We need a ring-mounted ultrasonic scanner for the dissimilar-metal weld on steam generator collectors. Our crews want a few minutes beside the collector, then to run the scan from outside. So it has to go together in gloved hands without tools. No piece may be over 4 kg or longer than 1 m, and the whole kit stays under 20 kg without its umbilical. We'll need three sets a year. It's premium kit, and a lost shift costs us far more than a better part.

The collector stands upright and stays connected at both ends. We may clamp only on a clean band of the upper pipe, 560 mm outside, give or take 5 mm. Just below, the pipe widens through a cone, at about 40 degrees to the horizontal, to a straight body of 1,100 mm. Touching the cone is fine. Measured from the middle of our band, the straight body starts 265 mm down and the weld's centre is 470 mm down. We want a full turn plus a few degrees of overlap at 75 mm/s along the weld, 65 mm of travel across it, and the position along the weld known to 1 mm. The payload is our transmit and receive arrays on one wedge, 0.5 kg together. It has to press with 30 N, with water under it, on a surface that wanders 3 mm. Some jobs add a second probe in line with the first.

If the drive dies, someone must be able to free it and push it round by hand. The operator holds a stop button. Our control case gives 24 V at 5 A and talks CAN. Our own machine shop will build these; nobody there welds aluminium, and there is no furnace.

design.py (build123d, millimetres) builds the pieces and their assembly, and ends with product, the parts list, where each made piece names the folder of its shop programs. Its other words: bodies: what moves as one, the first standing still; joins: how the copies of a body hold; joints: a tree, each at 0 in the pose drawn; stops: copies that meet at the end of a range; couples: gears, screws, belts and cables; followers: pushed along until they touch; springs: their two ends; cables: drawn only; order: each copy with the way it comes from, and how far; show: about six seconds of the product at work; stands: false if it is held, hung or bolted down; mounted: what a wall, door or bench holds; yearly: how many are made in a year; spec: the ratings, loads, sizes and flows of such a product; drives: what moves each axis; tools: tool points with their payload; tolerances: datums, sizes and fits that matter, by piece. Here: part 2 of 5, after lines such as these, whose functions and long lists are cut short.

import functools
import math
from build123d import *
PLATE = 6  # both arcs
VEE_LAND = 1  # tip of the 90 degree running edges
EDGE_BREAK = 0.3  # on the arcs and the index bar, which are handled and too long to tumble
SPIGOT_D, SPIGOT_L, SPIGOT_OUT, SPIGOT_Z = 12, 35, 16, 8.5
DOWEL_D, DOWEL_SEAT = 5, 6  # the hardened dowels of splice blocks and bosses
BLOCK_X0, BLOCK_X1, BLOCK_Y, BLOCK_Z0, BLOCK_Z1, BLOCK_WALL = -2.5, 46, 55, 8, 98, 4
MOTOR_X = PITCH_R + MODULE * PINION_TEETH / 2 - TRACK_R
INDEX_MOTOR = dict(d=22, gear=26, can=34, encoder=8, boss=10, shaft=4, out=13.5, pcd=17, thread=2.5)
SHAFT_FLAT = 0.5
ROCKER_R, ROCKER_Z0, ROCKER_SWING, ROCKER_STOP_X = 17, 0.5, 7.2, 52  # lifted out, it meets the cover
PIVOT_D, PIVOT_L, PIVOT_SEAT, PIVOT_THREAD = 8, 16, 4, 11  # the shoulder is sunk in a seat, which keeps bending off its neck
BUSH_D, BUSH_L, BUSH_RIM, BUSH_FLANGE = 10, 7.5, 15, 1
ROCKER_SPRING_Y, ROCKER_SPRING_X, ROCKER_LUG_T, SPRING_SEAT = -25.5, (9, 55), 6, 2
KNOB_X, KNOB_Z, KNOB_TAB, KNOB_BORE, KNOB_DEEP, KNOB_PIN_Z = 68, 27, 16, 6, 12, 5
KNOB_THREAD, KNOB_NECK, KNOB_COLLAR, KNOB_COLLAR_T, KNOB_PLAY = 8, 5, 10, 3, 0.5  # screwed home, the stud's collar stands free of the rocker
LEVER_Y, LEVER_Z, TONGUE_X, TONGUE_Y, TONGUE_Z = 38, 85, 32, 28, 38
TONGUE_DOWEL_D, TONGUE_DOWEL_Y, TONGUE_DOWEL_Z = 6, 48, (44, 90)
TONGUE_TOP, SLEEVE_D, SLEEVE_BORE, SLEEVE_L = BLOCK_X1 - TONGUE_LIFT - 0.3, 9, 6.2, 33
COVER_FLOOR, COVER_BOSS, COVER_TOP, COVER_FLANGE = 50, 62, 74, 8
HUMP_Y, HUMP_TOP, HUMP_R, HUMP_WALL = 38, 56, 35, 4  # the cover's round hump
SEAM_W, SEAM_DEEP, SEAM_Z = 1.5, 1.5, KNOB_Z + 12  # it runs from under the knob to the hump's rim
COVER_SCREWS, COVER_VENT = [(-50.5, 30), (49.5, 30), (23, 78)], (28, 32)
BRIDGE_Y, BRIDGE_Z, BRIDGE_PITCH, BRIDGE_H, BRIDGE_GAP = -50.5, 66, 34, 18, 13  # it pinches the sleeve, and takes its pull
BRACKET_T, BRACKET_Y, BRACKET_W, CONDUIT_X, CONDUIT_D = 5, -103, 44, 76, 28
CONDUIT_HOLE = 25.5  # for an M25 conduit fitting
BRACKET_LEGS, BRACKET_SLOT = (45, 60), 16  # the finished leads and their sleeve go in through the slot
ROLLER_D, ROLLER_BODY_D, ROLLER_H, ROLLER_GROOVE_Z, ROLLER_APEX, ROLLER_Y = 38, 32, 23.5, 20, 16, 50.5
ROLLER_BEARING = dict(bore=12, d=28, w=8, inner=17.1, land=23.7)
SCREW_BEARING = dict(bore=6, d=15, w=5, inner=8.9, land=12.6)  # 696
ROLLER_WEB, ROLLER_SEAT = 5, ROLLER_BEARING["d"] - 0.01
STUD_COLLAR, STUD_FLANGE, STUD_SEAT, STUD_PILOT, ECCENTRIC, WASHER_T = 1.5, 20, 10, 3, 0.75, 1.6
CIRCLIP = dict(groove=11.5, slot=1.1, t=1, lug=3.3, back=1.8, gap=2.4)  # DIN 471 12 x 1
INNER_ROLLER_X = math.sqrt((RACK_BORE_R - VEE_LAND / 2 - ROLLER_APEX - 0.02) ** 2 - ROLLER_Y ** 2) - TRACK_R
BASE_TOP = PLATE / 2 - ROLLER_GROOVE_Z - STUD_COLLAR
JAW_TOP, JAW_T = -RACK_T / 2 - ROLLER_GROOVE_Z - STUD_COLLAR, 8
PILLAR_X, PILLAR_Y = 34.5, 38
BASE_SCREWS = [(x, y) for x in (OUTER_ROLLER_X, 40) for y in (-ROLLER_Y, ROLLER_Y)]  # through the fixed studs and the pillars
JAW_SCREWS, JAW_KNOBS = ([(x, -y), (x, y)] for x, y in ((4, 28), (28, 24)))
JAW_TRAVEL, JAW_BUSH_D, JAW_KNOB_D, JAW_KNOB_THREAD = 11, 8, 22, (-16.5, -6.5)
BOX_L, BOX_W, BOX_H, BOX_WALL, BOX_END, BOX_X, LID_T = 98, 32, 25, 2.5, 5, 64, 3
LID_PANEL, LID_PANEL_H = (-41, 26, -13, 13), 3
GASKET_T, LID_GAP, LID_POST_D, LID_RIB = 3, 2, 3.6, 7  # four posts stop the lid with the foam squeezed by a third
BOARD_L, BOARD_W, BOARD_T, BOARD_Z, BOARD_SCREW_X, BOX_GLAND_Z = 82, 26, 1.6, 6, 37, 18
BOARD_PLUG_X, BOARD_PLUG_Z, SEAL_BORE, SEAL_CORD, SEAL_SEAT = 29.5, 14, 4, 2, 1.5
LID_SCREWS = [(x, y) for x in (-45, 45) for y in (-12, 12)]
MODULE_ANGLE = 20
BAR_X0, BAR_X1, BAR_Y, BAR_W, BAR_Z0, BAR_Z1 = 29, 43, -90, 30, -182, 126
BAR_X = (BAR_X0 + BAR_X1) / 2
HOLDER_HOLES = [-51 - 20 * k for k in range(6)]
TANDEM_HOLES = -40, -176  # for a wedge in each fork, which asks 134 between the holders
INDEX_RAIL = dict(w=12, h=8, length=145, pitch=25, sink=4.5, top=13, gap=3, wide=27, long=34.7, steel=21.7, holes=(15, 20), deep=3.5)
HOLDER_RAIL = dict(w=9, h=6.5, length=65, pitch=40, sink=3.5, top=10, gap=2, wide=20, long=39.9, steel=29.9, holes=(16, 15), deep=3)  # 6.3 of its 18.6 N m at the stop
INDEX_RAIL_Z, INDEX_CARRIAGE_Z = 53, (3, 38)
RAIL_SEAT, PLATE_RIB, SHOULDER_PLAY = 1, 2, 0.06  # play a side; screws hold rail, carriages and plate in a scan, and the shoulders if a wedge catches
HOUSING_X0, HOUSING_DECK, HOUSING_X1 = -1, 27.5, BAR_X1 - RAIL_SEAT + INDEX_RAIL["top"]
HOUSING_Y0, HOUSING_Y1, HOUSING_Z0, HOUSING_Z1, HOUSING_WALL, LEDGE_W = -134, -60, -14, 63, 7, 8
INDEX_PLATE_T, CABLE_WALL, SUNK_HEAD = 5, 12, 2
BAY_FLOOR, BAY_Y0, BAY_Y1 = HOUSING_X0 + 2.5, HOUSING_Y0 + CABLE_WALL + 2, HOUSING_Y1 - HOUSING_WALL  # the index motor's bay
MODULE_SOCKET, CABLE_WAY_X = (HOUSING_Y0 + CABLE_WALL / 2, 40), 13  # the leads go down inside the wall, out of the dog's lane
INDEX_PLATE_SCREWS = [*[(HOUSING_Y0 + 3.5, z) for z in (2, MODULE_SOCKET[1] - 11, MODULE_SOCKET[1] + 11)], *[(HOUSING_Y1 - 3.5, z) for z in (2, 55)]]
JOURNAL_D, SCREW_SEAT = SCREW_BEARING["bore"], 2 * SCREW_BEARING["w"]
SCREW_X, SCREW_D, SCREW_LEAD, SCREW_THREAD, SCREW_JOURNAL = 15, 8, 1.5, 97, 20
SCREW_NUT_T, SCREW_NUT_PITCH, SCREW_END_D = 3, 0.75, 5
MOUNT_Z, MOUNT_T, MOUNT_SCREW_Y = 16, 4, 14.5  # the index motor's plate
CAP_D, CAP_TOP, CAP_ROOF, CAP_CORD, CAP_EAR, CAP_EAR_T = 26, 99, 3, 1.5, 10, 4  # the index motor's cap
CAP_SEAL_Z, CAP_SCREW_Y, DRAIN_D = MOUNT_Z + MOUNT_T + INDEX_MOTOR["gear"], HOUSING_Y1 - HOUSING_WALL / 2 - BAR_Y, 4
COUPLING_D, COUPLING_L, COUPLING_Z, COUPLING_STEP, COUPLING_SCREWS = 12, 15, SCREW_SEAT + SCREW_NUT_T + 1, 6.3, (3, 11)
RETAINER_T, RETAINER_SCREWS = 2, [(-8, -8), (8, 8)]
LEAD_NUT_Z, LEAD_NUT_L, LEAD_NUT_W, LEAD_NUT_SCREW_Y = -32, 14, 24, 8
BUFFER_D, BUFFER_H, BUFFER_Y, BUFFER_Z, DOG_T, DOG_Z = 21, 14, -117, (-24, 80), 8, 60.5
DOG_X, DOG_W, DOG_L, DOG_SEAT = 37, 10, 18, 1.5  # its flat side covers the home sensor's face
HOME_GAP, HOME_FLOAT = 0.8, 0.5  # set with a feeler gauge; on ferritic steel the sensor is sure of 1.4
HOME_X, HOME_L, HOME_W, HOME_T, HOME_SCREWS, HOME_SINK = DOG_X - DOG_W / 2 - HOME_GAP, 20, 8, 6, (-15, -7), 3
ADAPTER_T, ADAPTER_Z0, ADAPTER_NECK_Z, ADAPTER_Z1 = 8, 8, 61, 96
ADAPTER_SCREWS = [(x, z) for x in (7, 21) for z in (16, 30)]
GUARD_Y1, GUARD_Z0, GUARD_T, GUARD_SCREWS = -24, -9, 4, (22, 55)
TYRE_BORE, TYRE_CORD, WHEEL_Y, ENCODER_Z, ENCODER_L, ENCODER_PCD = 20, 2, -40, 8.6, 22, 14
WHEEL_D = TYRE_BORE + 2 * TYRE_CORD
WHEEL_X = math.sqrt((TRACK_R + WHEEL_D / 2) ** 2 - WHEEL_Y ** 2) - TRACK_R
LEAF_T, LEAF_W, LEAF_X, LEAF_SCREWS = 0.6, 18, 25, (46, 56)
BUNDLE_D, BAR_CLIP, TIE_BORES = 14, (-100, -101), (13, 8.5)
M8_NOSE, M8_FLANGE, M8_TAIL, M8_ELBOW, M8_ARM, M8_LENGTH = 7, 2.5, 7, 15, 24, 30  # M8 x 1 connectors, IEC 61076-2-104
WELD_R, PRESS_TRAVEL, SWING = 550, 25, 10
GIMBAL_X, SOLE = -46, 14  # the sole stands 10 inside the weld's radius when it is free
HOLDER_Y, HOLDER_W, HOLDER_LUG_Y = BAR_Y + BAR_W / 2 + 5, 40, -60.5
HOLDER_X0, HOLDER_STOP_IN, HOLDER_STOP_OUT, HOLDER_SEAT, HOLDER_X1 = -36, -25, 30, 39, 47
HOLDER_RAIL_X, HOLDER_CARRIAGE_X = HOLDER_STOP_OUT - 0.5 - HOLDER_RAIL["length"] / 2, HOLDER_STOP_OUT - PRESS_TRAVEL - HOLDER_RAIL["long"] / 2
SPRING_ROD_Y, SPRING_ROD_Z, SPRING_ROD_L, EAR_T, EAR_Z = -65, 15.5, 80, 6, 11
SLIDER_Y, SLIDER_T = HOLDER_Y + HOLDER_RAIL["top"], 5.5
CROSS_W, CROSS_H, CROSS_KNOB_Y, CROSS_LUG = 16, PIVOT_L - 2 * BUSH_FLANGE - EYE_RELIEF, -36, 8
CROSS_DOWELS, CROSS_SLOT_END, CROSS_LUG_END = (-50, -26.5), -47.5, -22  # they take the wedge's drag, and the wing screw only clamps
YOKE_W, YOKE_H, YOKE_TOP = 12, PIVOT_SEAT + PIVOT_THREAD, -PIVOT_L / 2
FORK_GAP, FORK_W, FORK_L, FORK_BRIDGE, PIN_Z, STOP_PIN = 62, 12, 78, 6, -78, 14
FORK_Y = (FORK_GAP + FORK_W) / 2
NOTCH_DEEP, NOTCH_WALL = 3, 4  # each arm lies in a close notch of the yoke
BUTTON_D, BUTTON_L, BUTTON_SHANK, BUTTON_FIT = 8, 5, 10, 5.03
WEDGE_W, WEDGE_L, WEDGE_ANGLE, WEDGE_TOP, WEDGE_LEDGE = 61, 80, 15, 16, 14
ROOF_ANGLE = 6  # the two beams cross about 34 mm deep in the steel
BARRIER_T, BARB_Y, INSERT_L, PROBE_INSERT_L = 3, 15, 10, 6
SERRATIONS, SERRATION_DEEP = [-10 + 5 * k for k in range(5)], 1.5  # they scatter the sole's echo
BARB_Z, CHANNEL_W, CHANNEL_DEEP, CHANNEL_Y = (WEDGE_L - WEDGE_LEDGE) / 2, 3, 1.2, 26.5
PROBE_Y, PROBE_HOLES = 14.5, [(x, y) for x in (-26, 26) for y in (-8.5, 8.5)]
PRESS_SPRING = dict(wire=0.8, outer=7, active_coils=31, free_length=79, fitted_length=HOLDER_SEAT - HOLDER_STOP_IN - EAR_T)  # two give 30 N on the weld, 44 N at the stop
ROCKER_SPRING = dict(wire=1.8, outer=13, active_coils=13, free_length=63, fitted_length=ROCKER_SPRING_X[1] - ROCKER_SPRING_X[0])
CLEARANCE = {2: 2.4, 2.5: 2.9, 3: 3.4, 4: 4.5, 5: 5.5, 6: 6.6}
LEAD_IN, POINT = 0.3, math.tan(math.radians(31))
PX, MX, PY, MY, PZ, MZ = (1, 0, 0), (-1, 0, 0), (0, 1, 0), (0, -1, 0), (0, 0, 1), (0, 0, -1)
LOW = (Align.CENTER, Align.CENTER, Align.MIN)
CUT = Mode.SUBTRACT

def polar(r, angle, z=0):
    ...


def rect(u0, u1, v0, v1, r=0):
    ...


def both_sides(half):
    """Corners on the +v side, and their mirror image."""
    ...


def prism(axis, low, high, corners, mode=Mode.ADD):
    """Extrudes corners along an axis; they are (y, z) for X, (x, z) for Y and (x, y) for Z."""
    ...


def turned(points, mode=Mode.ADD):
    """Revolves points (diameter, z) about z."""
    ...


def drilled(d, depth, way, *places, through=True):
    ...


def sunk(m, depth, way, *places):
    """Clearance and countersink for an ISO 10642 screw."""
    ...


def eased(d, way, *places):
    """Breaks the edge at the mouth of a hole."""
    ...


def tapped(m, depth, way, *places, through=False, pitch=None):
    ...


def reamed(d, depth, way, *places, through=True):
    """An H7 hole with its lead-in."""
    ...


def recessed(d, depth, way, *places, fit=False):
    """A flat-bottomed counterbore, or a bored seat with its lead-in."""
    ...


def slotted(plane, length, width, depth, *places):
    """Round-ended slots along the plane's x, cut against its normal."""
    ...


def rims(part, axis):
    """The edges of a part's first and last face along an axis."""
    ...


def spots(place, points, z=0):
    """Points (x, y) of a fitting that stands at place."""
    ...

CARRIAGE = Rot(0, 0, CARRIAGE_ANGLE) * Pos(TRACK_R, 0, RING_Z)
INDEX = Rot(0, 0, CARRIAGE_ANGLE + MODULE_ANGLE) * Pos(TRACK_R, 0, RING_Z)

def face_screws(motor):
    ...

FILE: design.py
def make_roller_base():
    """Stands under the block on its two pillars and the two fixed studs"""
    end = ROLLER_Y + STUD_FLANGE / 2
    with BuildPart() as base:
        prism("Z", JAW_TOP, BASE_TOP, both_sides([(BLOCK_X1, end, 5), (-1.5, end, 16)]))
        for side in (-1, 1):
            prism("Z", BASE_TOP, BLOCK_Z0, rect(PILLAR_X, BLOCK_X1, *sorted((side * PILLAR_Y, side * BLOCK_Y)), 2))
        prism("Z", JAW_TOP, BASE_TOP, rect(MOTOR_X - 11, MOTOR_X + 22, -16, 16, 10), CUT)  # water drains through here
        drilled(CLEARANCE[5], BLOCK_Z0 - JAW_TOP, MZ, *[(x, y, BLOCK_Z0) for x, y in BASE_SCREWS[2:]])
        recessed(STUD_SEAT, STUD_PILOT + 0.3, MZ, *[(x, y, BASE_TOP) for x, y in BASE_SCREWS[:2]], fit=True)
        sunk(5, BASE_TOP - JAW_TOP, PZ, *[(x, y, JAW_TOP) for x, y in BASE_SCREWS])
        tapped(5, BASE_TOP - JAW_TOP, PZ, *[(x, y, JAW_TOP) for x, y in JAW_SCREWS], through=True)
        tapped(6, BASE_TOP - JAW_TOP, PZ, *[(x, y, JAW_TOP) for x, y in JAW_KNOBS], through=True)
    return base.part


def make_jaw():
    """Reaches under the rack and carries the inner rollers. With both knobs backed off four turns it slides open on its bushes,
    and the carriage comes off the closed ring; the knobs' cones draw it back to the same place"""
    nose = INNER_ROLLER_X - 11
    with BuildPart() as jaw:
        prism("Z", JAW_TOP - JAW_T, JAW_TOP, both_sides([(BLOCK_X1, 46, 4), (0, 46, 20), (nose + 22, ROLLER_Y + 11, 20), (nose, ROLLER_Y + 11, 10), (nose, ROLLER_Y - 11, 10), (nose + 26, 22, 8)]))
        prism("Z", JAW_TOP - JAW_T, JAW_TOP, rect(-14, 38, -15, 15, 8), CUT)
        reamed(STUD_SEAT + 0.02, JAW_T, MZ, *[(INNER_ROLLER_X, y + math.copysign(ECCENTRIC, y), JAW_TOP) for y in (-ROLLER_Y, ROLLER_Y)])
        for width, places in ((JAW_BUSH_D + 0.3, JAW_SCREWS), (CLEARANCE[6] + 0.1, JAW_KNOBS)):
            slotted(Plane.XY.offset(JAW_TOP), JAW_TRAVEL + width, width, JAW_T, *[(x + JAW_TRAVEL / 2, y) for x, y in places])
        sunk(6, JAW_T, PZ, *[(x, y, JAW_TOP - JAW_T) for x, y in JAW_KNOBS])
    return jaw.part


JAW_BUSH_L, JAW_BUSH_RIM, JAW_BUSH_BORE = JAW_T + 0.1, 1.5, 5.3
JAW_BUSH_PROFILE = [(JAW_BUSH_D, 0), (JAW_BUSH_D, JAW_BUSH_L), (13, JAW_BUSH_L), (13, JAW_BUSH_L + JAW_BUSH_RIM)]


def make_jaw_bush():
    """Clamped to the base by its screw; the jaw slides on its rim"""
    return revolved([(JAW_BUSH_BORE, 0), *JAW_BUSH_PROFILE, (JAW_BUSH_BORE, JAW_BUSH_L + JAW_BUSH_RIM)])


JAW_CONE = 2.24 * 6  # the seat of an ISO 10642 M6 head
JAW_KNOB_PROFILE = [(4.8, JAW_KNOB_THREAD[0]), (6, JAW_KNOB_THREAD[0] + 0.6), (6, 3 - JAW_CONE / 2), (JAW_CONE, 0), (JAW_CONE, 1.5), (JAW_KNOB_D - 1, 1.5), (JAW_KNOB_D, 2), (JAW_KNOB_D, 7.5)]


def make_jaw_knob():
    """A knurled screw with a 90 degree cone; z = 0 on the jaw's face"""
    return revolved([(0, JAW_KNOB_THREAD[0]), *JAW_KNOB_PROFILE, (0, JAW_KNOB_PROFILE[-1][1])])


def roller_groove():
    """(diameter, z) across the 90 degree groove."""
    deep, root = ROLLER_D / 2 - ROLLER_APEX, VEE_LAND / 4
    return [(ROLLER_D, ROLLER_GROOVE_Z - deep), (2 * (ROLLER_APEX + root), ROLLER_GROOVE_Z - root), (2 * (ROLLER_APEX + root), ROLLER_GROOVE_Z + root), (ROLLER_D, ROLLER_GROOVE_Z + deep)]


ROLLER_BORE = [(ROLLER_SEAT + 2 * LEAD_IN, ROLLER_H), (ROLLER_SEAT, ROLLER_H - LEAD_IN), (ROLLER_SEAT, ROLLER_BEARING["w"] + ROLLER_WEB), (ROLLER_BEARING["d"] - 2, ROLLER_BEARING["w"] + ROLLER_WEB),
               (ROLLER_BEARING["d"] - 2, ROLLER_BEARING["w"]), (ROLLER_SEAT, ROLLER_BEARING["w"]), (ROLLER_SEAT, LEAD_IN), (ROLLER_SEAT + 2 * LEAD_IN, 0)]


ROLLER_BODY = [(ROLLER_BODY_D - 1, 0), (ROLLER_BODY_D, 0.5), (ROLLER_BODY_D, 2 * ROLLER_GROOVE_Z - ROLLER_H - (ROLLER_D - ROLLER_BODY_D) / 2), (ROLLER_D, 2 * ROLLER_GROOVE_Z - ROLLER_H)]


def make_guide_roller():
    """A bearing is pressed in from each side; collar, shim and circlip hold the web between them.
    Steel: the worst flank presses the track with 220 MPa in a scan, 365 at the rated orbit and 460, which 6061-T6 just bears, at its peak"""
    with BuildPart() as roller:
        turned([*ROLLER_BODY, *roller_groove(), (ROLLER_D, ROLLER_H), *ROLLER_BORE])
    return roller.part


SPACER_BORE, SPACER_D = ROLLER_BEARING["bore"] + 0.2, 16


def make_bearing_spacer():
    """Between a roller's inner rings"""
    return revolved(rect(SPACER_BORE, SPACER_D, 0, ROLLER_WEB))


STUD_D, STUD_TOP, CLIP_Z = ROLLER_BEARING["bore"], STUD_COLLAR + ROLLER_H, STUD_COLLAR + 2 * ROLLER_BEARING["w"] + ROLLER_WEB
POST_TOP = BLOCK_Z0 - BASE_TOP
FIXED_SHANK = [(STUD_SEAT - 2 * LEAD_IN, -STUD_PILOT), (STUD_SEAT - 0.02, LEAD_IN - STUD_PILOT), (STUD_SEAT - 0.02, 0)]
ECCENTRIC_SHANK = [(0, -20), (6.4, -20), (8, -19.2), (8, -8.2), (6.2, -8.2), (6.2, -6.2), (STUD_SEAT, -6.2), (STUD_SEAT, 0), (0, 0)]
STUD_SLOT = 1.6, 1


def stud_head(top):
    """(diameter, z) of the flange, the collar and the bearings' journal."""
    return [(STUD_FLANGE, 0), (STUD_FLANGE, STUD_COLLAR - 0.3), (SPACER_D, STUD_COLLAR - 0.3), (SPACER_D, STUD_COLLAR), (STUD_D, STUD_COLLAR), (STUD_D, CLIP_Z), (CIRCLIP["groove"], CLIP_Z),
            (CIRCLIP["groove"], CLIP_Z + CIRCLIP["slot"]), (STUD_D, CLIP_Z + CIRCLIP["slot"]), (STUD_D, top - LEAD_IN), (STUD_D - 2 * LEAD_IN, top)]


def make_fixed_stud():
    """A base screw goes through it and clamps it between base and block"""
    return revolved([(CLEARANCE[5], -STUD_PILOT), *FIXED_SHANK, *stud_head(POST_TOP), (CLEARANCE[5], POST_TOP)])


def make_eccentric_stud():
    """Turned by its slot until the roller seats, then locked by the nut"""
    with BuildPart() as shank:
        turned(ECCENTRIC_SHANK)
        prism("X", -STUD_SEAT / 2, STUD_SEAT / 2, rect(-STUD_SLOT[0] / 2, STUD_SLOT[0] / 2, ECCENTRIC_SHANK[0][1], ECCENTRIC_SHANK[0][1] + STUD_SLOT[1]), CUT)
    with BuildPart() as stud:
        turned([(0, 0), *stud_head(STUD_TOP), (0, STUD_TOP)])
        add(Pos(0, ECCENTRIC, 0) * shank.part)
    return stud.part


def make_drive_cover():
    """A channel for the cable bundle; its two flanges carry the driver boxes."""
    low, high = BLOCK_Z0 + COVER_FLANGE, BLOCK_Z1 - COVER_FLANGE
    with BuildPart() as cover:
        prism("X", BLOCK_X1, COVER_FLOOR, rect(-BLOCK_Y, BLOCK_Y, BLOCK_Z0, BLOCK_Z1, 2))
        prism("X", COVER_FLOOR, COVER_TOP, [(-BLOCK_Y, BLOCK_Z0, 2), (BLOCK_Y, BLOCK_Z0, 2), (BLOCK_Y, low), (-BLOCK_Y, low)])
        post = [(LEVER_Y - 7, high, 4.2), (LEVER_Y - 7, LEVER_Z - 7, 6.9), (LEVER_Y + 7, LEVER_Z - 7, 6.9), (LEVER_Y + 7, high, 4.2)]
        prism("X", COVER_FLOOR, COVER_TOP, [(-BLOCK_Y, high), *post, (BLOCK_Y, high), (BLOCK_Y, BLOCK_Z1, 2), (-BLOCK_Y, BLOCK_Z1, 2)])
        prism("X", COVER_FLOOR, COVER_BOSS, [(-45, low - 1), (45, low - 1), (45, low), (HUMP_Y, low, 4.2), (HUMP_Y, HUMP_TOP, HUMP_R), (-HUMP_Y, HUMP_TOP, HUMP_R), (-HUMP_Y, low, 4.2), (-45, low)])
        t = KNOB_TAB / 2  # the knob's seat
        prism("X", COVER_BOSS, KNOB_X, [(-2 * t, low - 1), (2 * t, low - 1), (2 * t, low), (t, low, 4.2), (t, KNOB_Z + t, t - 0.1), (-t, KNOB_Z + t, t - 0.1), (-t, low, 4.2), (-2 * t, low)])
        slotted(Plane.YZ.offset(COVER_BOSS), 2 * (HUMP_TOP - SEAM_Z) + SEAM_W, SEAM_W, SEAM_DEEP, Location((0, HUMP_TOP), 90))
        y, z = HUMP_Y - HUMP_WALL, HUMP_TOP - HUMP_WALL
        prism("X", BLOCK_X1, ROCKER_STOP_X, [(-y, low - 2, 5.5), (y - 10, low - 2, 5.5), (y - 10, z, 21), (-y, z, HUMP_R - HUMP_WALL)], CUT)  # the rocker's nose swings in here
        recessed(ROCKER_SPRING["outer"] + 1, ROCKER_SPRING_X[1] - ROCKER_STOP_X, PX, (ROCKER_STOP_X, ROCKER_SPRING_Y, KNOB_Z))
        tapped(KNOB_THREAD, KNOB_X - ROCKER_STOP_X, MX, (KNOB_X, 0, KNOB_Z), through=True)
        drilled(3, COVER_BOSS - BLOCK_X1, MX, (COVER_BOSS, *COVER_VENT))  # vents the motor's bay
        drilled(SLEEVE_D + 0.2, COVER_TOP - BLOCK_X1, MX, (COVER_TOP, LEVER_Y, LEVER_Z))
        sunk(4, COVER_FLOOR - BLOCK_X1, MX, *[(COVER_FLOOR, y, z) for y, z in COVER_SCREWS])
        drilled(CLEARANCE[4], COVER_FLOOR - BLOCK_X1, MX, *[(COVER_FLOOR, BRIDGE_Y, BRIDGE_Z + s * BRIDGE_PITCH / 2) for s in (-1, 1)])
        for z, way in ((BLOCK_Z0, PZ), (BLOCK_Z1, MZ)):  # blind, so that no water gets past the boxes' seals
            tapped(3, 5, way, *[(BOX_X, y, z) for y in (-BOARD_SCREW_X, BOARD_SCREW_X)])
    return cover.part


def make_lever_sleeve():
    """Slides in the cover, so that the lever squeezes the tongue and not the cover"""
    return revolved(rect(SLEEVE_BORE, SLEEVE_D, 0, SLEEVE_L))


def make_cable_bridge():
    w = BRIDGE_PITCH / 2
    with BuildPart() as bridge:
        prism("Z", -4, 4, both_sides([(BRIDGE_H, w + 4.5, 1), (0, w + 4.5), (0, w - 4.5), (BRIDGE_GAP, w - 4.5, 5.2)]))
        drilled(CLEARANCE[4], BRIDGE_H, MX, (BRIDGE_H, -w, 0), (BRIDGE_H, w, 0))
    return bridge.part


def make_conduit_bracket():
    """A length of angle, stout enough for a snagged umbilical."""
    t, (high, long) = BRACKET_T, BRACKET_LEGS
    with BuildPart() as bracket:
        prism("Z", -BRACKET_W / 2, BRACKET_W / 2, [(COVER_FLOOR + x, BRACKET_Y + y) for x, y in ((0, long), (0, 0), (high, 0), (high, t), (t, t), (t, long))])
        drilled(CLEARANCE[4], t, PX, *[(COVER_FLOOR, BRIDGE_Y, s * BRIDGE_PITCH / 2) for s in (-1, 1)])
        drilled(CONDUIT_HOLE, t, PY, (CONDUIT_X, BRACKET_Y, 0))
        prism("Y", BRACKET_Y, BRACKET_Y + t, rect(CONDUIT_X, COVER_FLOOR + high, -BRACKET_SLOT / 2, BRACKET_SLOT / 2), CUT)
    return bracket.part


def box_room():
    """The inside of a driver box, round its four screw posts."""
    x, y = BOX_L / 2 - BOX_END, BOX_W / 2 - BOX_WALL
    return both_sides([(x, 8.5, 1), (x - 2.3, 8.5, 1), (x - 2.3, y, 0.5), (2.3 - x, y, 0.5), (2.3 - x, 8.5, 1), (-x, 8.5, 1)])


def box_outside():
    return rect(-BOX_L / 2, BOX_L / 2, -BOX_W / 2, BOX_W / 2, 4)


def make_driver_box():
    with BuildPart() as box:
        prism("Z", 0, BOX_H, box_outside())
        chamfer(box.edges().group_by(Axis.Z)[0], 1)
        prism("Z", BOX_WALL, BOX_H, box_room(), CUT)
        with Locations((-BOARD_SCREW_X, 0, 0), (BOARD_SCREW_X, 0, 0)):
            Cylinder(5.5, BOARD_Z - 2, align=LOW)
            Cylinder(3.5, BOARD_Z, align=LOW)
            Cylinder(1.8, BOARD_Z, align=LOW, mode=CUT)
            Cylinder(SEAL_BORE / 2 + SEAL_CORD + 0.3, SEAL_SEAT, align=LOW, mode=CUT)  # an O-ring seals each screw
        with Locations(*[(x, y, BOX_H + LID_GAP - 8) for x, y in LID_SCREWS]):
            Cylinder(LID_POST_D / 2, 8, align=LOW)
            Cylinder(0.85, 8, align=LOW, mode=CUT)
        with Locations((0, 0, BOX_GLAND_Z)):
            Cylinder(4.2, BOX_L, rotation=(0, 90, 0), mode=CUT)
    return box.part


def make_box_gasket():
    with BuildPart() as gasket:
        prism("Z", 0, GASKET_T, box_outside())
        prism("Z", 0, GASKET_T, box_room(), CUT)
        drilled(LID_POST_D, GASKET_T, PZ, *[(x, y, 0) for x, y in LID_SCREWS])
    return gasket.part


def make_box_lid():
    rib, end = BOX_W / 2 - BOX_WALL - 0.4, BOX_L / 2 - BOX_END - 3
    with BuildPart() as lid:
        prism("Z", 0, LID_T, box_outside())
        chamfer(lid.edges().group_by(Axis.Z)[-1], 1.5)
        prism("Z", LID_T, LID_T + LID_PANEL_H, rect(*LID_PANEL, 3))
        chamfer(lid.edges().group_by(Axis.Z)[-1], 1.5)
        for side in (-1, 1):  # two ribs keep it flat against the gasket, and end 2 above the board's tallest part
            prism("Y", *sorted((side * (rib - 2), side * rib)), [(-end, 0), (end, 0), (end - LID_RIB, -LID_RIB), (LID_RIB - end, -LID_RIB)])
        drilled(2.6, LID_T, PZ, *[(x, y, 0) for x, y in LID_SCREWS])
    return lid.part


def make_driver_board():
    with BuildPart() as board:
        prism("Z", 0, BOARD_T, rect(-BOARD_L / 2, BOARD_L / 2, -BOARD_W / 2, BOARD_W / 2))
        drilled(3.2, BOARD_T, PZ, (-BOARD_SCREW_X, 0, 0), (BOARD_SCREW_X, 0, 0))
    return board.part


def make_index_board():
    return make_driver_board()  # the same outline; its own address, current limit and home input


# ---------------------------------------------------------------- index module
def make_adapter():
    """In the carriage's frame: a tongue for the lever, a neck, and a flange on the index housing."""
    across = CARRIAGE.inverse() * INDEX
    on = lambda x, out, r=0: (*tuple((across * Pos(x, HOUSING_Y0 - out, 0)).position)[:2], r)
    with BuildPart() as adapter:
        prism("Z", ADAPTER_Z0, TONGUE_Z, [on(0, 0), on(0, ADAPTER_T), on(36, ADAPTER_T), on(36, 0)])
        prism("Z", TONGUE_Z, ADAPTER_NECK_Z, [(TONGUE_X, TONGUE_Y), (TONGUE_TOP, TONGUE_Y), (TONGUE_TOP, 78, 8.2), on(36, ADAPTER_T), on(36, 0), on(0, 0), on(0, ADAPTER_T), (15, BLOCK_Y + 8, 3), (TONGUE_X, BLOCK_Y + 8, 8.2)])
        prism("Z", ADAPTER_NECK_Z, ADAPTER_Z1, rect(TONGUE_X, TONGUE_TOP, TONGUE_Y, BLOCK_Y + 3))
        slot = TONGUE_DOWEL_D / 2 + 0.02
        prism("X", TONGUE_X, TONGUE_TOP, rect(TONGUE_DOWEL_Y - slot, TONGUE_DOWEL_Y + slot, TONGUE_DOWEL_Z[1] - 4, ADAPTER_Z1), CUT)
        reamed(TONGUE_DOWEL_D + 0.02, TONGUE_TOP - TONGUE_X, PX, (TONGUE_X, TONGUE_DOWEL_Y, TONGUE_DOWEL_Z[0]))
        drilled(CLEARANCE[6], TONGUE_TOP - TONGUE_X, MX, (TONGUE_TOP, LEVER_Y, LEVER_Z))
        drilled(CLEARANCE[5], ADAPTER_T, polar(1, 90 + MODULE_ANGLE), *[(*on(x, ADAPTER_T)[:2], z) for x, z in ADAPTER_SCREWS])
    return adapter.part


def make_index_housing():
    y0, y1, z0, z1, lug = HOUSING_Y0, HOUSING_Y1, HOUSING_Z0, HOUSING_Z1, BUFFER_Y + 9
    with BuildPart() as housing:
        deck = [(y0, BUFFER_Z[0] - 9, 8), (lug, BUFFER_Z[0] - 9, 8), (lug, z0, 5.5), (y1, z0), (y1, MOUNT_Z, 5.5), (y1 + LEDGE_W, MOUNT_Z), (y1 + LEDGE_W, z1), (lug, z1, 5.5), (lug, BUFFER_Z[1] + 9, 8), (y0, BUFFER_Z[1] + 9, 8)]
        prism("X", HOUSING_X0, HOUSING_DECK, deck)
        for a, b in ((y0, y0 + CABLE_WALL), (BAY_Y1, y1)):
            prism("X", HOUSING_DECK, HOUSING_X1, rect(a, b, z0, z1))
        prism("X", BAY_FLOOR, HOUSING_DECK, [(BAY_Y0, MOUNT_Z, 5.5), (BAY_Y1, MOUNT_Z, 5.2), (BAY_Y1, z1 + 7), (BAY_Y0, z1 + 7, 5.2)], CUT)
        shallow, deep = HOUSING_DECK - 16, HOUSING_DECK - 4
        pockets = [(shallow, y0 + 4, lug - 4, BUFFER_Z[0] - 5, 9), (deep, y0 + 4, lug, z0 + 4, 9), (deep, BAR_Y + 12, y1 - 4, z0 + 4, 5), (shallow, y0 + 4, lug - 4, z1 + 11, BUFFER_Z[1] + 5)]
        for floor, *sides in pockets:  # they save weight
            prism("X", HOUSING_X0, floor, rect(*sides, 5.2), CUT)
        prism("X", HOUSING_X0, SCREW_X, rect(y1, y1 + LEDGE_W, z0, z1), CUT)
        tapped(3, 8, MX, *[(HOUSING_X1, y, z) for y, z in INDEX_PLATE_SCREWS])
        tapped(5, 10, MX, *[(HOUSING_DECK, BUFFER_Y, z) for z in BUFFER_Z])
        tapped(3, 8, MX, *[(HOUSING_DECK, y1 + LEDGE_W / 2, z) for z in GUARD_SCREWS])
        drilled(5, HOUSING_DECK - SCREW_X - 4, MX, *[(HOUSING_DECK, BAR_Y, z0 + COUPLING_Z + z) for z in COUPLING_SCREWS])  # the key reaches the coupling
        drilled(COUPLING_D + 1, MOUNT_Z - z0, PZ, (SCREW_X, BAR_Y, z0))
        recessed(SCREW_BEARING["d"], SCREW_SEAT, PZ, (SCREW_X, BAR_Y, z0), fit=True)
        drilled(DRAIN_D, SCREW_X - HOUSING_X0 - 5, PX, (HOUSING_X0, BAR_Y, z0 + SCREW_SEAT + DRAIN_D / 2 - 0.2))  # no water stands on the upper bearing
        tapped(3, 8, MZ, (SCREW_X, BAR_Y + CAP_SCREW_Y, z1))
        tapped(3, 7, PZ, *[(SCREW_X + x, BAR_Y + y, z0) for x, y in RETAINER_SCREWS])
        tapped(3, 7, MZ, *[(SCREW_X, BAR_Y + y, MOUNT_Z) for y in (-MOUNT_SCREW_Y, MOUNT_SCREW_Y)])
        tapped(5, 9, PY, *[(x, y0, z) for x, z in ADAPTER_SCREWS])
        recessed(8.5, M8_TAIL - INDEX_PLATE_T + 3, MX, (HOUSING_X1, *MODULE_SOCKET))
        drilled(5, HOUSING_X1 - CABLE_WAY_X, MX, (HOUSING_X1, *MODULE_SOCKET), through=False)
        drilled(10, BAY_Y0 - y0, PY, (CABLE_WAY_X, y0, MODULE_SOCKET[1]))  # into the bay; the adapter covers its mouth
        drilled(2.5 + 2 * HOME_FLOAT, BAY_Y0 - y0, PY, *[(HOME_X + x, y0, DOG_Z) for x in HOME_SCREWS])
        recessed(5.5 + 2 * HOME_FLOAT, HOME_SINK, PY, *[(HOME_X + x, y0, DOG_Z) for x in HOME_SCREWS])
    return housing.part


def rail_holes(rail):
    return [(x * rail["holes"][0] / 2, y * rail["holes"][1] / 2) for x in (-1, 1) for y in (-1, 1)]


def rail_screws(rail):
    count = int((rail["length"] - 10) // rail["pitch"]) + 1
    return [((k - (count - 1) / 2) * rail["pitch"], 0) for k in range(count)]


CARRIAGE_SCREWS = sorted(((BAR_Y + y, at + z) for at in INDEX_CARRIAGE_Z for z, y in rail_holes(INDEX_RAIL)), key=lambda p: abs(p[1] - sum(INDEX_CARRIAGE_Z) / 2))

INNER_SCREWS, OUTER_SCREWS = CARRIAGE_SCREWS[:4], CARRIAGE_SCREWS[4:]


def make_index_plate():
    top, under, seat = HOUSING_X1 + INDEX_PLATE_T, HOUSING_X1 - PLATE_RIB, INDEX_RAIL["wide"] / 2 + SHOULDER_PLAY
    with BuildPart() as plate:
        prism("X", HOUSING_X1, top, rect(HOUSING_Y0, HOUSING_Y1, HOUSING_Z0, HOUSING_Z1, 2))
        for a, b in ((HOUSING_Y0 + CABLE_WALL + SHOULDER_PLAY, BAR_Y - seat), (BAR_Y + seat, BAY_Y1 - SHOULDER_PLAY)):  # a rib between each wall and the carriages
            prism("X", under, HOUSING_X1, rect(a, b, HOUSING_Z0, HOUSING_Z1))
        prism("X", top - 1.5, top, rect(HOUSING_Y0, HOUSING_Y1, HOUSING_Z0, HOUSING_Z0 + 6), CUT)
        prism("X", under, top, rect(-112, -96, HOUSING_Z0 + 2, HOUSING_Z0 + 5.2, 1.55), CUT)  # slot for a cable tie
        sunk(3, INDEX_PLATE_T, MX, *[(top, y, z) for y, z in INDEX_PLATE_SCREWS])
        drilled(CLEARANCE[3], INDEX_PLATE_T, MX, *[(top, y, z) for y, z in CARRIAGE_SCREWS])
        recessed(6.2, SUNK_HEAD, MX, *[(top, y, z) for y, z in OUTER_SCREWS])
        tapped(8, INDEX_PLATE_T, MX, (top, *MODULE_SOCKET), through=True, pitch=1)
    return plate.part


def make_motor_plate():
    """Its two screws are tightened with the shaft in the coupling, which lines the motor up"""
    with BuildPart() as plate:
        prism("Z", 0, MOUNT_T, rect(-12, 12, -MOUNT_SCREW_Y - 3.3, MOUNT_SCREW_Y + 3.3, 4))
        reamed(INDEX_MOTOR["boss"] + 0.02, MOUNT_T, PZ, (0, 0, 0))
        sunk(INDEX_MOTOR["thread"], MOUNT_T, PZ, *[(x, y, 0) for x, y in face_screws(INDEX_MOTOR)])
        drilled(CLEARANCE[3], MOUNT_T, PZ, (0, -MOUNT_SCREW_Y, 0), (0, MOUNT_SCREW_Y, 0))
    return plate.part


def make_motor_cap():
    """Closed over the index motor's brushes, encoder and lead; an O-ring on the gearhead's shoulder seals its mouth"""
    can, mouth, roof = INDEX_MOTOR["d"] - 2, CAP_SEAL_Z - 3, CAP_TOP - CAP_ROOF
    seat = can + 1.6 * CAP_CORD
    with BuildPart() as cap:
        prism("Z", HOUSING_Z1, HOUSING_Z1 + CAP_EAR_T, [(-CAP_EAR / 2, 0), (CAP_EAR / 2, 0), (CAP_EAR / 2, HOUSING_Y1 - BAR_Y, 3), (-CAP_EAR / 2, HOUSING_Y1 - BAR_Y, 3)])
        turned([(0, mouth), (CAP_D, mouth), (CAP_D, CAP_TOP, 2), (0, CAP_TOP)])
        turned([(0, mouth), (seat + 1, mouth), (seat, mouth + 1.5), (seat, CAP_SEAL_Z + 2), (can + 1, CAP_SEAL_Z + 2), (can + 1, roof - 3), (8.4, roof - 3), (8.4, CAP_TOP), (0, CAP_TOP)], CUT)
        hexagon(11.5, roof - 3, roof, CUT)  # holds the gland's nut
        drilled(CLEARANCE[3], CAP_EAR_T, PZ, (0, CAP_SCREW_Y, HOUSING_Z1))
    return cap.part


def make_bearing_retainer():
    with BuildPart() as plate:
        prism("Z", 0, RETAINER_T, rect(-12, 12, -12, 12, 3))
        drilled(SCREW_BEARING["land"] - 0.1, RETAINER_T, PZ, (0, 0, 0))
        drilled(CLEARANCE[3], RETAINER_T, PZ, *[(x, y, 0) for x, y in RETAINER_SCREWS])
    return plate.part


SCREW_PROFILE = [(0, -4 - SCREW_THREAD), (SCREW_D - 2, -4 - SCREW_THREAD), (SCREW_D, -3 - SCREW_THREAD), (SCREW_D, -5), (5.9, -5), (5.9, -2), (8.5, -2), (8.5, 0), (JOURNAL_D, 0),
                 (JOURNAL_D, SCREW_SEAT - 1.3), (SCREW_END_D, SCREW_SEAT - 1.3), (SCREW_END_D, SCREW_SEAT), (JOURNAL_D, SCREW_SEAT), (JOURNAL_D, COUPLING_Z - 1), (SCREW_END_D, COUPLING_Z - 0.5),
                 (SCREW_END_D, SCREW_JOURNAL - LEAD_IN), (SCREW_END_D - 2 * LEAD_IN, SCREW_JOURNAL), (0, SCREW_JOURNAL)]


def make_lead_screw():
    """z = 0 at the collar; a nut clamps both bearings against it, and another carries the bar. The thread locks itself"""
    with BuildPart() as screw:
        turned(SCREW_PROFILE)
        prism("Y", -4, 4, rect(SCREW_END_D / 2 - SHAFT_FLAT, 4, COUPLING_Z, SCREW_JOURNAL), CUT)
    return screw.part


def make_coupling():
    """Carries torque only"""
    wide, narrow = SCREW_END_D + 0.02, INDEX_MOTOR["shaft"] + 0.02
    with BuildPart() as coupling:
        turned([(wide, 0), (COUPLING_D - 1, 0), (COUPLING_D, 0.5), (COUPLING_D, COUPLING_L - 0.5), (COUPLING_D - 1, COUPLING_L), (narrow, COUPLING_L), (narrow, COUPLING_STEP), (wide, COUPLING_STEP)])
        tapped(3, COUPLING_D / 2 - 1, MX, *[(COUPLING_D / 2, 0, z) for z in COUPLING_SCREWS], through=True)
    return coupling.part


def make_lead_nut():
    top = BAR_X0 - SCREW_X
    with BuildPart() as nut:
        prism("Z", -LEAD_NUT_L / 2, LEAD_NUT_L / 2, both_sides([(top, LEAD_NUT_W / 2), (2, LEAD_NUT_W / 2, 2), (-7.5, 5, 3)]))
        tapped(SCREW_D, LEAD_NUT_L, MZ, (0, 0, LEAD_NUT_L / 2), through=True, pitch=SCREW_LEAD)
        tapped(4, 7.5, MX, (top, -LEAD_NUT_SCREW_Y, 0), (top, LEAD_NUT_SCREW_Y, 0))
    return nut.part


def make_index_bar():
    w = BAR_W / 2
    with BuildPart() as bar:
        prism("X", BAR_X0, BAR_X1, [(-w, BAR_Z0, 1), (w, BAR_Z0, 1), (w, BAR_Z1, 9), (-w, BAR_Z1, 9)])
        prism("X", BAR_X0, BAR_X0 + 4.5, rect(-9, 9, LEAD_NUT_Z + 14, BAR_Z1 - 10, 5.5), CUT)  # saves weight
        prism("X", BAR_X0, BAR_X0 + 3, rect(-9, 9, BAR_Z0 + 6, LEAD_NUT_Z - 14, 5.5), CUT)  # likewise, clear of the holders' holes
        rail, floor = INDEX_RAIL["w"] / 2 + SHOULDER_PLAY, BAR_X1 - RAIL_SEAT
        prism("X", floor, BAR_X1, rect(-rail, rail, INDEX_RAIL_Z - INDEX_RAIL["length"] / 2 - 5.5, BAR_Z1 + 6, 5.2), CUT)
        chamfer(rims(bar, Axis.X), EDGE_BREAK)
        tapped(3, 5.5, MX, *[(floor, 0, INDEX_RAIL_Z + z) for z, _ in rail_screws(INDEX_RAIL)])
        sunk(4, BAR_X1 - BAR_X0, MX, *[(BAR_X1, y, LEAD_NUT_Z) for y in (-LEAD_NUT_SCREW_Y, LEAD_NUT_SCREW_Y)])
        tapped(4, 8, MX, (BAR_X1, BAR_CLIP[0] - BAR_Y, BAR_CLIP[1]))
        drilled(CLEARANCE[5], BAR_W, PY, *[(BAR_X, -w, z) for z in (*HOLDER_HOLES, TANDEM_HOLES[1])])
        sunk(5, BAR_W, PY, (BAR_X, -w, TANDEM_HOLES[0]))  # a flush M5 x 40 stands in for the wing screw here, and passes the buffer
        eased(CLEARANCE[5], PY, *[(BAR_X, -w, z) for z in (*HOLDER_HOLES, TANDEM_HOLES[1])])
        eased(CLEARANCE[5], MY, *[(BAR_X, w, z) for z in (*HOLDER_HOLES, *TANDEM_HOLES)])
        prism("Y", -w, DOG_SEAT - w, rect(BAR_X0, BAR_X1, DOG_Z - DOG_T / 2 - SHOULDER_PLAY, DOG_Z + DOG_T / 2 + SHOULDER_PLAY), CUT)
        tapped(3, 8, PY, (DOG_X, DOG_SEAT - w, DOG_Z))
    return bar.part


def make_stop_dog():
    """Stands in a groove of the bar; it meets the buffers, and is the home sensor's target"""
    with BuildPart() as dog:
        prism("Z", 0, DOG_L, rect(-DOG_W / 2, DOG_W / 2, -DOG_T / 2, DOG_T / 2))
        sunk(3, DOG_L, MZ, (0, 0, DOG_L))
    return dog.part


def make_encoder_guard():
    """The shelf beside the index plate; the measuring encoder hangs under it."""
    top = HOUSING_DECK + GUARD_T
    with BuildPart() as guard:
        prism("X", HOUSING_DECK, top, rect(HOUSING_Y1 + 0.2, GUARD_Y1, GUARD_Z0, HOUSING_Z1))
        prism("X", top - 1, top, rect(HOUSING_Y1 + 12, GUARD_Y1 - 6, GUARD_Z0 + 8, LEAF_SCREWS[0] - 6, 3.2), CUT)
        prism("X", 4, HOUSING_DECK, rect(GUARD_Y1 - 3, GUARD_Y1, GUARD_Z0, HOUSING_Z1))
        pad = [(WHEEL_Y - 9, LEAF_SCREWS[0] - 5, 2), (GUARD_Y1 - 3, LEAF_SCREWS[0] - 5, 4.2), (GUARD_Y1 - 3, LEAF_SCREWS[0] - 12), (GUARD_Y1, LEAF_SCREWS[0] - 12), (GUARD_Y1, HOUSING_Z1), (WHEEL_Y - 9, HOUSING_Z1)]
        prism("X", LEAF_X, HOUSING_DECK, pad)
        sunk(3, GUARD_T, MX, *[(top, HOUSING_Y1 + LEDGE_W / 2, z) for z in GUARD_SCREWS])
        tapped(3, top - LEAF_X, MX, *[(top, WHEEL_Y, z) for z in LEAF_SCREWS], through=True)
    return guard.part


LEAF_TIP, LEAF_TOP, LEAF_BEND, LEAF_KNEE, LEAF_CRANK = WHEEL_X - 9, LEAF_SCREWS[1] + 5, 2.5, LEAF_SCREWS[0] - 7, 4
LEAF_HEEL = LEAF_X - (LEAF_KNEE - ENCODER_Z + LEAF_T) * math.tan(math.radians(LEAF_CRANK))


def make_encoder_spring():
    """A leaf whose knee is bent further than it sits: it presses the measuring wheel on the track with 5 N"""
    t, low = LEAF_T, ENCODER_Z - LEAF_T
    knee, heel = (t * math.tan(math.radians(a / 2)) for a in (LEAF_CRANK, 90 - LEAF_CRANK))
    with BuildPart() as leaf:
        prism("Y", -LEAF_W / 2 - 1, LEAF_W / 2 + 1, [(LEAF_TIP, low), (LEAF_HEEL, low, LEAF_BEND + t), (LEAF_X, LEAF_KNEE, LEAF_BEND + t), (LEAF_X, LEAF_TOP), (LEAF_X - t, LEAF_TOP),
                                                     (LEAF_X - t, LEAF_KNEE + knee, LEAF_BEND), (LEAF_HEEL - heel, ENCODER_Z, LEAF_BEND), (LEAF_TIP, ENCODER_Z)])
        drilled(8.2, t, PZ, (WHEEL_X, 0, low))
        drilled(CLEARANCE[2], t, PZ, *[(WHEEL_X, y, low) for y in (-ENCODER_PCD / 2, ENCODER_PCD / 2)])
        drilled(CLEARANCE[3], t, MX, *[(LEAF_X, 0, z) for z in LEAF_SCREWS])
    return leaf.part


WHEEL_RIM, WHEEL_SEAT = WHEEL_D - 1.5, TYRE_BORE + 0.6  # the tyre is stretched by 3%


def make_measuring_wheel():
    """z = 0 in the middle of its tyre"""
    g = TYRE_CORD / 2
    with BuildPart() as wheel:
        turned([(4.02, -8.5), (9, -8.5), (10, -8), (10, -2.5), (WHEEL_RIM, -2.5), (WHEEL_RIM, -g), (WHEEL_SEAT, -g), (WHEEL_SEAT, g), (WHEEL_RIM, g), (WHEEL_RIM, 2.5), (4.02, 2.5)])
        tapped(3, 4, MX, (5, 0, -5.5), through=True)
    return wheel.part


# ---------------------------------------------------------------- probe holders
def make_holder_bracket():
    w, back = HOLDER_W / 2, BAR_Y + BAR_W / 2
    with BuildPart() as bracket:
        prism("Y", back - 2, HOLDER_Y, rect(HOLDER_X0, HOLDER_X1, -w, w))
        prism("Y", back - 2, back, rect(BAR_X0 - 0.05, BAR_X1 + 0.05, -w, w), CUT)  # straddles the bar
        for side in (-1, 1):  # the rail runs on between the inner stops
            prism("Y", HOLDER_Y, HOLDER_LUG_Y, rect(HOLDER_X0, HOLDER_STOP_IN, *sorted((side * EAR_Z, side * w))))
        prism("Y", HOLDER_Y, HOLDER_LUG_Y, both_sides([(HOLDER_X1, w), (HOLDER_SEAT, w), (HOLDER_SEAT, 8, 3.2), (HOLDER_STOP_OUT, 8, 1)]))
        tapped(5, HOLDER_LUG_Y - back, MY, (BAR_X, HOLDER_LUG_Y, 0), through=True)
        tapped(3, HOLDER_Y - back + 2, MY, *[(HOLDER_RAIL_X + x, HOLDER_Y, 0) for x, _ in rail_screws(HOLDER_RAIL)], through=True)
        reamed(3.98, HOLDER_X1 - HOLDER_SEAT, MX, *[(HOLDER_X1, SPRING_ROD_Y, z) for z in (-SPRING_ROD_Z, SPRING_ROD_Z)])
        drilled(CLEARANCE[4], HOLDER_STOP_IN - HOLDER_X0, PX, *[(HOLDER_X0, SPRING_ROD_Y, z) for z in (-SPRING_ROD_Z, SPRING_ROD_Z)])  # the rods' free ends
    return bracket.part


def make_slider():
    w, face, seat = HOLDER_W / 2, SLIDER_Y + SLIDER_T, GIMBAL_X + CROSS_W / 2
    with BuildPart() as slider:
        prism("Y", SLIDER_Y, face, both_sides([(5, 12, 2), (HOLDER_STOP_IN + 16, 12, 5.5), (HOLDER_STOP_IN + EAR_T + 2, w), (HOLDER_STOP_IN, w), (HOLDER_STOP_IN - 6, 10, 5.5), (GIMBAL_X - 6, 10, 2)]))
        for side in (-1, 1):  # ears for the springs
            prism("Y", HOLDER_Y + 0.5, SLIDER_Y, rect(HOLDER_STOP_IN, HOLDER_STOP_IN + EAR_T, *sorted((side * EAR_Z, side * w))))
        prism("Y", face, CROSS_LUG_END, rect(seat, seat + CROSS_LUG, -CROSS_H / 2, CROSS_H / 2))
        drilled(CLEARANCE[3], SLIDER_T, MY, *[(HOLDER_CARRIAGE_X + x, face, z) for x, z in rail_holes(HOLDER_RAIL)])
        drilled(4.5, EAR_T, PX, *[(HOLDER_STOP_IN, SPRING_ROD_Y, z) for z in (-SPRING_ROD_Z, SPRING_ROD_Z)])
        drilled(CLEARANCE[4], CROSS_LUG, PX, (seat, CROSS_KNOB_Y, 0))
        reamed(3.98, CROSS_LUG, PX, *[(seat, y, 0) for y in CROSS_DOWELS])
    return slider.part


def make_cross_arm():
    """About the roll axis."""
    w, root = CROSS_W / 2, SLIDER_Y + SLIDER_T + 0.3
    with BuildPart() as arm:
        prism("Z", -CROSS_H / 2, CROSS_H / 2, [(-w, root), (w, root), (w, 9, 4), (-w, 9, 4)])
        reamed(BUSH_D, CROSS_H, MZ, (0, 0, CROSS_H / 2))
        drilled(8, CROSS_H, MZ, (0, -STOP_PIN, CROSS_H / 2))  # limits the roll
        tapped(4, 10, MX, (w, CROSS_KNOB_Y, 0))
        prism("X", -w, w, rect(root, CROSS_SLOT_END, -2.02, 2.02), CUT)  # a slot for one dowel, a hole for the other
        reamed(4.02, 7, MX, (w, CROSS_DOWELS[1], 0), through=False)
    return arm.part


def make_yoke():
    end, floor, notch = FORK_Y + FORK_W / 2 + NOTCH_WALL, YOKE_W / 2 - NOTCH_DEEP, FORK_W / 2 + 0.03
    with BuildPart() as yoke:
        prism("Z", YOKE_TOP - YOKE_H, YOKE_TOP, rect(-YOKE_W / 2, YOKE_W / 2, -end, end))
        for y in (-FORK_Y, FORK_Y):
            prism("Z", YOKE_TOP - YOKE_H, YOKE_TOP, rect(floor, YOKE_W / 2, y - notch, y + notch), CUT)
        recessed(PIVOT_D, PIVOT_SEAT, MZ, (0, 0, YOKE_TOP), fit=True)
        tapped(6, PIVOT_THREAD, MZ, (0, 0, YOKE_TOP - PIVOT_SEAT), through=True)
        reamed(2.98, 8, MZ, (0, -STOP_PIN, YOKE_TOP), through=False)
        tapped(4, YOKE_W - NOTCH_DEEP, MX, *[(floor, y, YOKE_TOP - YOKE_H / 2) for y in (-FORK_Y, FORK_Y)], through=True)
    return yoke.part


def make_fork_arm():
    """Laps over the yoke; without its screw it tips out of the notch about the wedge's pivot."""
    w, floor, lap, tip = YOKE_W / 2, YOKE_W / 2 - NOTCH_DEEP, YOKE_TOP - YOKE_H - 0.5, YOKE_TOP - FORK_L
    with BuildPart() as arm:
        prism("Y", -FORK_W / 2, FORK_W / 2, [(w + FORK_BRIDGE, YOKE_TOP, 2), (w + FORK_BRIDGE, lap - 8, 4), (w, lap - 20, 8), (w, tip, 4), (-w, tip, 4), (-w, YOKE_TOP)])
        prism("Y", -FORK_W / 2, FORK_W / 2, rect(-w, floor, lap, YOKE_TOP), CUT)
        with Locations((floor - 1.3, 0, lap + 1.3)):  # clears the yoke's corner
            Cylinder(2.1, FORK_W, rotation=(90, 0, 0), mode=CUT)
        drilled(CLEARANCE[4], FORK_BRIDGE + NOTCH_DEEP, PX, (floor, 0, YOKE_TOP - YOKE_H / 2))
        reamed(5, FORK_W, MY, (0, FORK_W / 2, PIN_Z))
        reamed(2.98, FORK_W, MY, (0, FORK_W / 2, PIN_Z + STOP_PIN))
    return arm.part


BUTTON_PROFILE = [(0, -BUTTON_SHANK), (4.4, -BUTTON_SHANK), (BUTTON_FIT, 0.5 - BUTTON_SHANK), (BUTTON_FIT, 0), (BUTTON_D - 0.06, 0), (BUTTON_D - 0.06, BUTTON_L - 0.5), (BUTTON_D - 1, BUTTON_L), (0, BUTTON_L)]


def make_pivot_button():
    with BuildPart() as button:  # the 8 mm pivot of array wedges
        turned(BUTTON_PROFILE)
    return button.part


def roof(side):
    """Under the middle of a probe, with x toward the wedge's thin end."""
    return Pos(WEDGE_TOP, side * PROBE_Y, WEDGE_L / 2 - WEDGE_LEDGE) * Rot(0, WEDGE_ANGLE, 0) * Pos(0, 0, -34) * Rot(0, 90, 0) * Rot(-side * ROOF_ANGLE, 0, 0)


def wedge_profile(sole):
    """Corners (x, z) along the ridge of the roof."""
    half, slope = WEDGE_L / 2, math.radians(WEDGE_ANGLE)
    crest = half - WEDGE_LEDGE - (PROBE_Y - BARRIER_T / 2) * math.tan(math.radians(ROOF_ANGLE)) / math.sin(slope)
    return [(sole, -half), (WEDGE_TOP - (half + crest) * math.tan(slope), -half), (WEDGE_TOP, crest), (WEDGE_TOP, half), (sole, half)]


def wedge_half(side):
    """About the pitch axis; x points away from the pipe."""
    half, faces, down = WEDGE_L / 2, sorted((side * BARRIER_T / 2, side * WEDGE_W / 2)), tuple(-Plane(roof(side)).z_dir)
    outer, inner, start = (side * y for y in (CHANNEL_Y + CHANNEL_W / 2, CHANNEL_Y - CHANNEL_W / 2, BARRIER_T))
    front, back = BARB_Z + CHANNEL_W / 2, BARB_Z - CHANNEL_W / 2
    with BuildPart() as wedge:
        prism("Y", *faces, wedge_profile(-SOLE - 1))
        split(bisect_by=Plane(roof(side)), keep=Keep.BOTTOM)
        with Locations((-SOLE - WELD_R, 0, 0)):
            Cylinder(WELD_R, WEDGE_L, rotation=(0, 0, 180), mode=CUT)
        channel = [(outer, -half), (outer, front, 4.5), (start, front, 1.4), (start, back, 1.4), (inner, back, 1.5), (inner, -half)]
        prism("X", -SOLE - 1, CHANNEL_DEEP - SOLE, channel, CUT)  # spreads the water across the sole and down its side
        for x in SERRATIONS:
            prism("Y", *faces, [(x - SERRATION_DEEP, half), (x, half - SERRATION_DEEP), (x + SERRATION_DEEP, half)], CUT)
        reamed(BUTTON_D, BUTTON_L + 0.5, (0, -side, 0), (0, side * WEDGE_W / 2, 0), through=False)
        drilled(4.05, PROBE_INSERT_L + 1, down, *spots(roof(side), PROBE_HOLES), through=False)
        drilled(CHANNEL_W - 0.5, WEDGE_TOP + SOLE - CHANNEL_DEEP, MX, (WEDGE_TOP, side * BARB_Y, BARB_Z))  # water to the channel
        drilled(6.05, INSERT_L + 1, MX, (WEDGE_TOP, side * BARB_Y, BARB_Z), through=False)
    return wedge.part


def make_wedge():
    """The transmitter's half."""
    with BuildPart() as wedge:
        add(wedge_half(-1))
        drilled(8, 5, PY, (0, -WEDGE_W / 2, STOP_PIN), through=False)  # limits the pitch
    return wedge.part


def make_receiving_wedge():
    return wedge_half(1)


def make_acoustic_barrier():
    """Bonded between the two halves, from the sole to the ridge."""
    with BuildPart() as sheet:
        prism("Z", 0, BARRIER_T, wedge_profile(0.2 - SOLE))
    return sheet.part


def coil(spring):
    with BuildPart() as tube:
        Cylinder(spring["outer"] / 2, spring["fitted_length"], align=LOW)
        Cylinder(spring["outer"] / 2 - spring["wire"], spring["fitted_length"], align=LOW, mode=CUT)
    return tube.part


def make_pressure_spring():
    return coil(PRESS_SPRING)


def make_rocker_spring():
    return coil(ROCKER_SPRING)


# ---------------------------------------------------------------- bought parts
# Screws in metal, the dome nuts and the bearing nut are set with medium threadlocker; hand screws and probe screws go in dry.
SCREWS = {
    "Rod screw": ("ISO10642", 4, 16), "Short rod screw": ("ISO10642", 4, 10), "Rack screw": ("ISO10642", 4, 14), "Flag screw": ("ISO10642", 4, 25),
    "Block screw": ("ISO7380", 4, 10), "Latch screw": ("ISO7380", 4, 8), "Keeper screw": ("ISO7380", 4, 8), "Handle screw": ("ISO4762", 5, 20),
    "Clamp screw": ("ISO7380", 6, 16), "Orbit motor screw": ("ISO10642", 3, 8), "Pinion set screw": ("ISO4026", 4, 5), "Base screw": ("ISO10642", 5, 45),
    "Boss screw": ("ISO4762", 5, 20), "Jaw screw": ("ISO4762", 5, 16), "Cover screw": ("ISO10642", 4, 12), "Bridge screw": ("ISO7380", 4, 35), "Board screw": ("ISO4762", 3, 12),
    "Lid screw": ("TAPPING", 2.2, 9.5), "Adapter screw": ("ISO4762", 5, 16), "Retainer screw": ("ISO7380", 3, 8), "Coupling set screw": ("ISO4026", 3, 3),
    "Index motor screw": ("ISO10642", 2.5, 8), "Motor plate screw": ("ISO4762", 3, 10), "Rail screw": ("ISO4762", 3, 8), "Nut screw": ("ISO10642", 4, 20),
    "Buffer screw": ("ISO4762", 5, 16), "Plate screw": ("ISO10642", 3, 10), "Carriage screw": ("ISO4762", 3, 8), "Leaf screw": ("ISO7380", 3, 6),
    "Encoder screw": ("ISO7045", 2, 4), "Wheel set screw": ("ISO4026", 3, 3), "Clip screw": ("ISO7380", 4, 8), "Fork screw": ("ISO7380", 4, 16), "Probe screw": ("ISO4762", 3, 10),
    "Rack end screw": ("ISO10642", 4, 14), "Splice screw": ("ISO4762", 4, 20), "Foot screw": ("ISO10642", 4, 12), "Sensor screw": ("ISO7045", 2.5, 16),
    "Outer carriage screw": ("ISO7380", 3, 6), "Dog screw": ("ISO10642", 3, 25), "Cap screw": ("ISO7380", 3, 10)}
DOWELS = {"Rack dowel": (4, 12), "Flag dowel": (4, 28), "Joint dowel": (5, 24), "Block dowel": (4, 10), "Tongue dowel": (TONGUE_DOWEL_D, 14),
          "Spring rod": (4, SPRING_ROD_L), "Arm dowel": (4, 14), "Roll pin": (3, 16), "Pitch pin": (3, 16)}
HARD_DOWELS = {"Spigot": (SPIGOT_D, SPIGOT_L), "Splice dowel": (DOWEL_D, PLATE + DOWEL_SEAT), "Boss dowel": (DOWEL_D, 16)}
SPRING_PINS = {"Handle pin": (3, 16), "Foot pin": (3, 24), "Knob pin": (2, 12)}
CAP_HEAD, BUTTON_HEAD, PAN_HEAD = {3: 5.5, 4: 7, 5: 8.5}, {3: 5.7, 4: 7.6, 6: 10.5}, {2: 4, 2.2: 4.2, 2.5: 5}
KEYS = {"ISO4762": {3: 2.5, 4: 3, 5: 4}, "ISO7380": {3: 2, 4: 2.5, 6: 4}, "ISO10642": {2.5: 1.5, 3: 2, 4: 2.5, 5: 3}, "ISO4026": {3: 1.5, 4: 2}}


def hexagon(flats, low, high, mode=Mode.ADD):
    prism("Z", low, high, [polar(flats / math.sqrt(3), 60 * k)[:2] for k in range(6)], mode)


@functools.cache
def make_screw(name):
    standard, m, length = SCREWS[name]
    shank = [(0, -length), (0.78 * m, -length), (m, 0.12 * m - length)]
    if standard == "ISO4762":
        head = [(m, 0), (CAP_HEAD[m], 0), (CAP_HEAD[m], 0.9 * m), (0.9 * CAP_HEAD[m], m), (0, m)]
    elif standard == "ISO7380":
        head = [(m, 0), (BUTTON_HEAD[m], 0), (BUTTON_HEAD[m], 0.08 * m), (0.88 * BUTTON_HEAD[m], 0.24 * m), (0.8 * m, 0.55 * m), (0, 0.55 * m)]
    elif standard == "ISO10642":
        head = [(m, -0.62 * m), (2.24 * m, 0), (0, 0)]
    elif standard == "ISO4026":
        head = [(m, 0), (0, 0)]
    else:
        head = [(m, 0), (PAN_HEAD[m], 0), (PAN_HEAD[m], 0.4 * m), (1.2 * m, 0.8 * m), (0, 0.8 * m)]
    top = head[-1][1]
    with BuildPart() as screw:
        turned([*shank, *head])
        if standard in KEYS:
            hexagon(KEYS[standard][m], top - 0.45 * m, top, CUT)
        else:
            with Locations((0, 0, top)):
                Box(m, 0.4, m, mode=CUT)
                Box(0.4, m, m, mode=CUT)
    return screw.part


@functools.cache
def make_dowel(name):
    d, length = {**DOWELS, **HARD_DOWELS}[name]
    with BuildPart() as pin:
        Cylinder(d / 2, length, align=LOW)
        chamfer(pin.edges().filter_by(GeomType.CIRCLE), d / 10)
    return pin.part


@functools.cache
def make_spring_pin(name):
    d, length = SPRING_PINS[name]
    with BuildPart() as pin:  # ISO 8752, as fitted
        turned([(0.6 * d, 0), (0.8 * d, 0), (d, 0.2 * d), (d, length - 0.2 * d), (0.8 * d, length), (0.6 * d, length)])
        prism("Z", 0, length, rect(-0.06 * d, 0.06 * d, 0, d), CUT)
    return pin.part


def revolved(points):
    with BuildPart() as piece:
        turned(points)
    return piece.part


def inner_ring(size):
    return revolved(rect(size["bore"], size["inner"], 0, size["w"]))


def outer_ring(size):
    d, w, seal, land = size["d"], size["w"], size["inner"] + 0.2, size["land"]
    return revolved([(seal, 0.3), (land, 0.3), (land, 0), (d, 0), (d, w), (land, w), (land, w - 0.3), (seal, w - 0.3)])
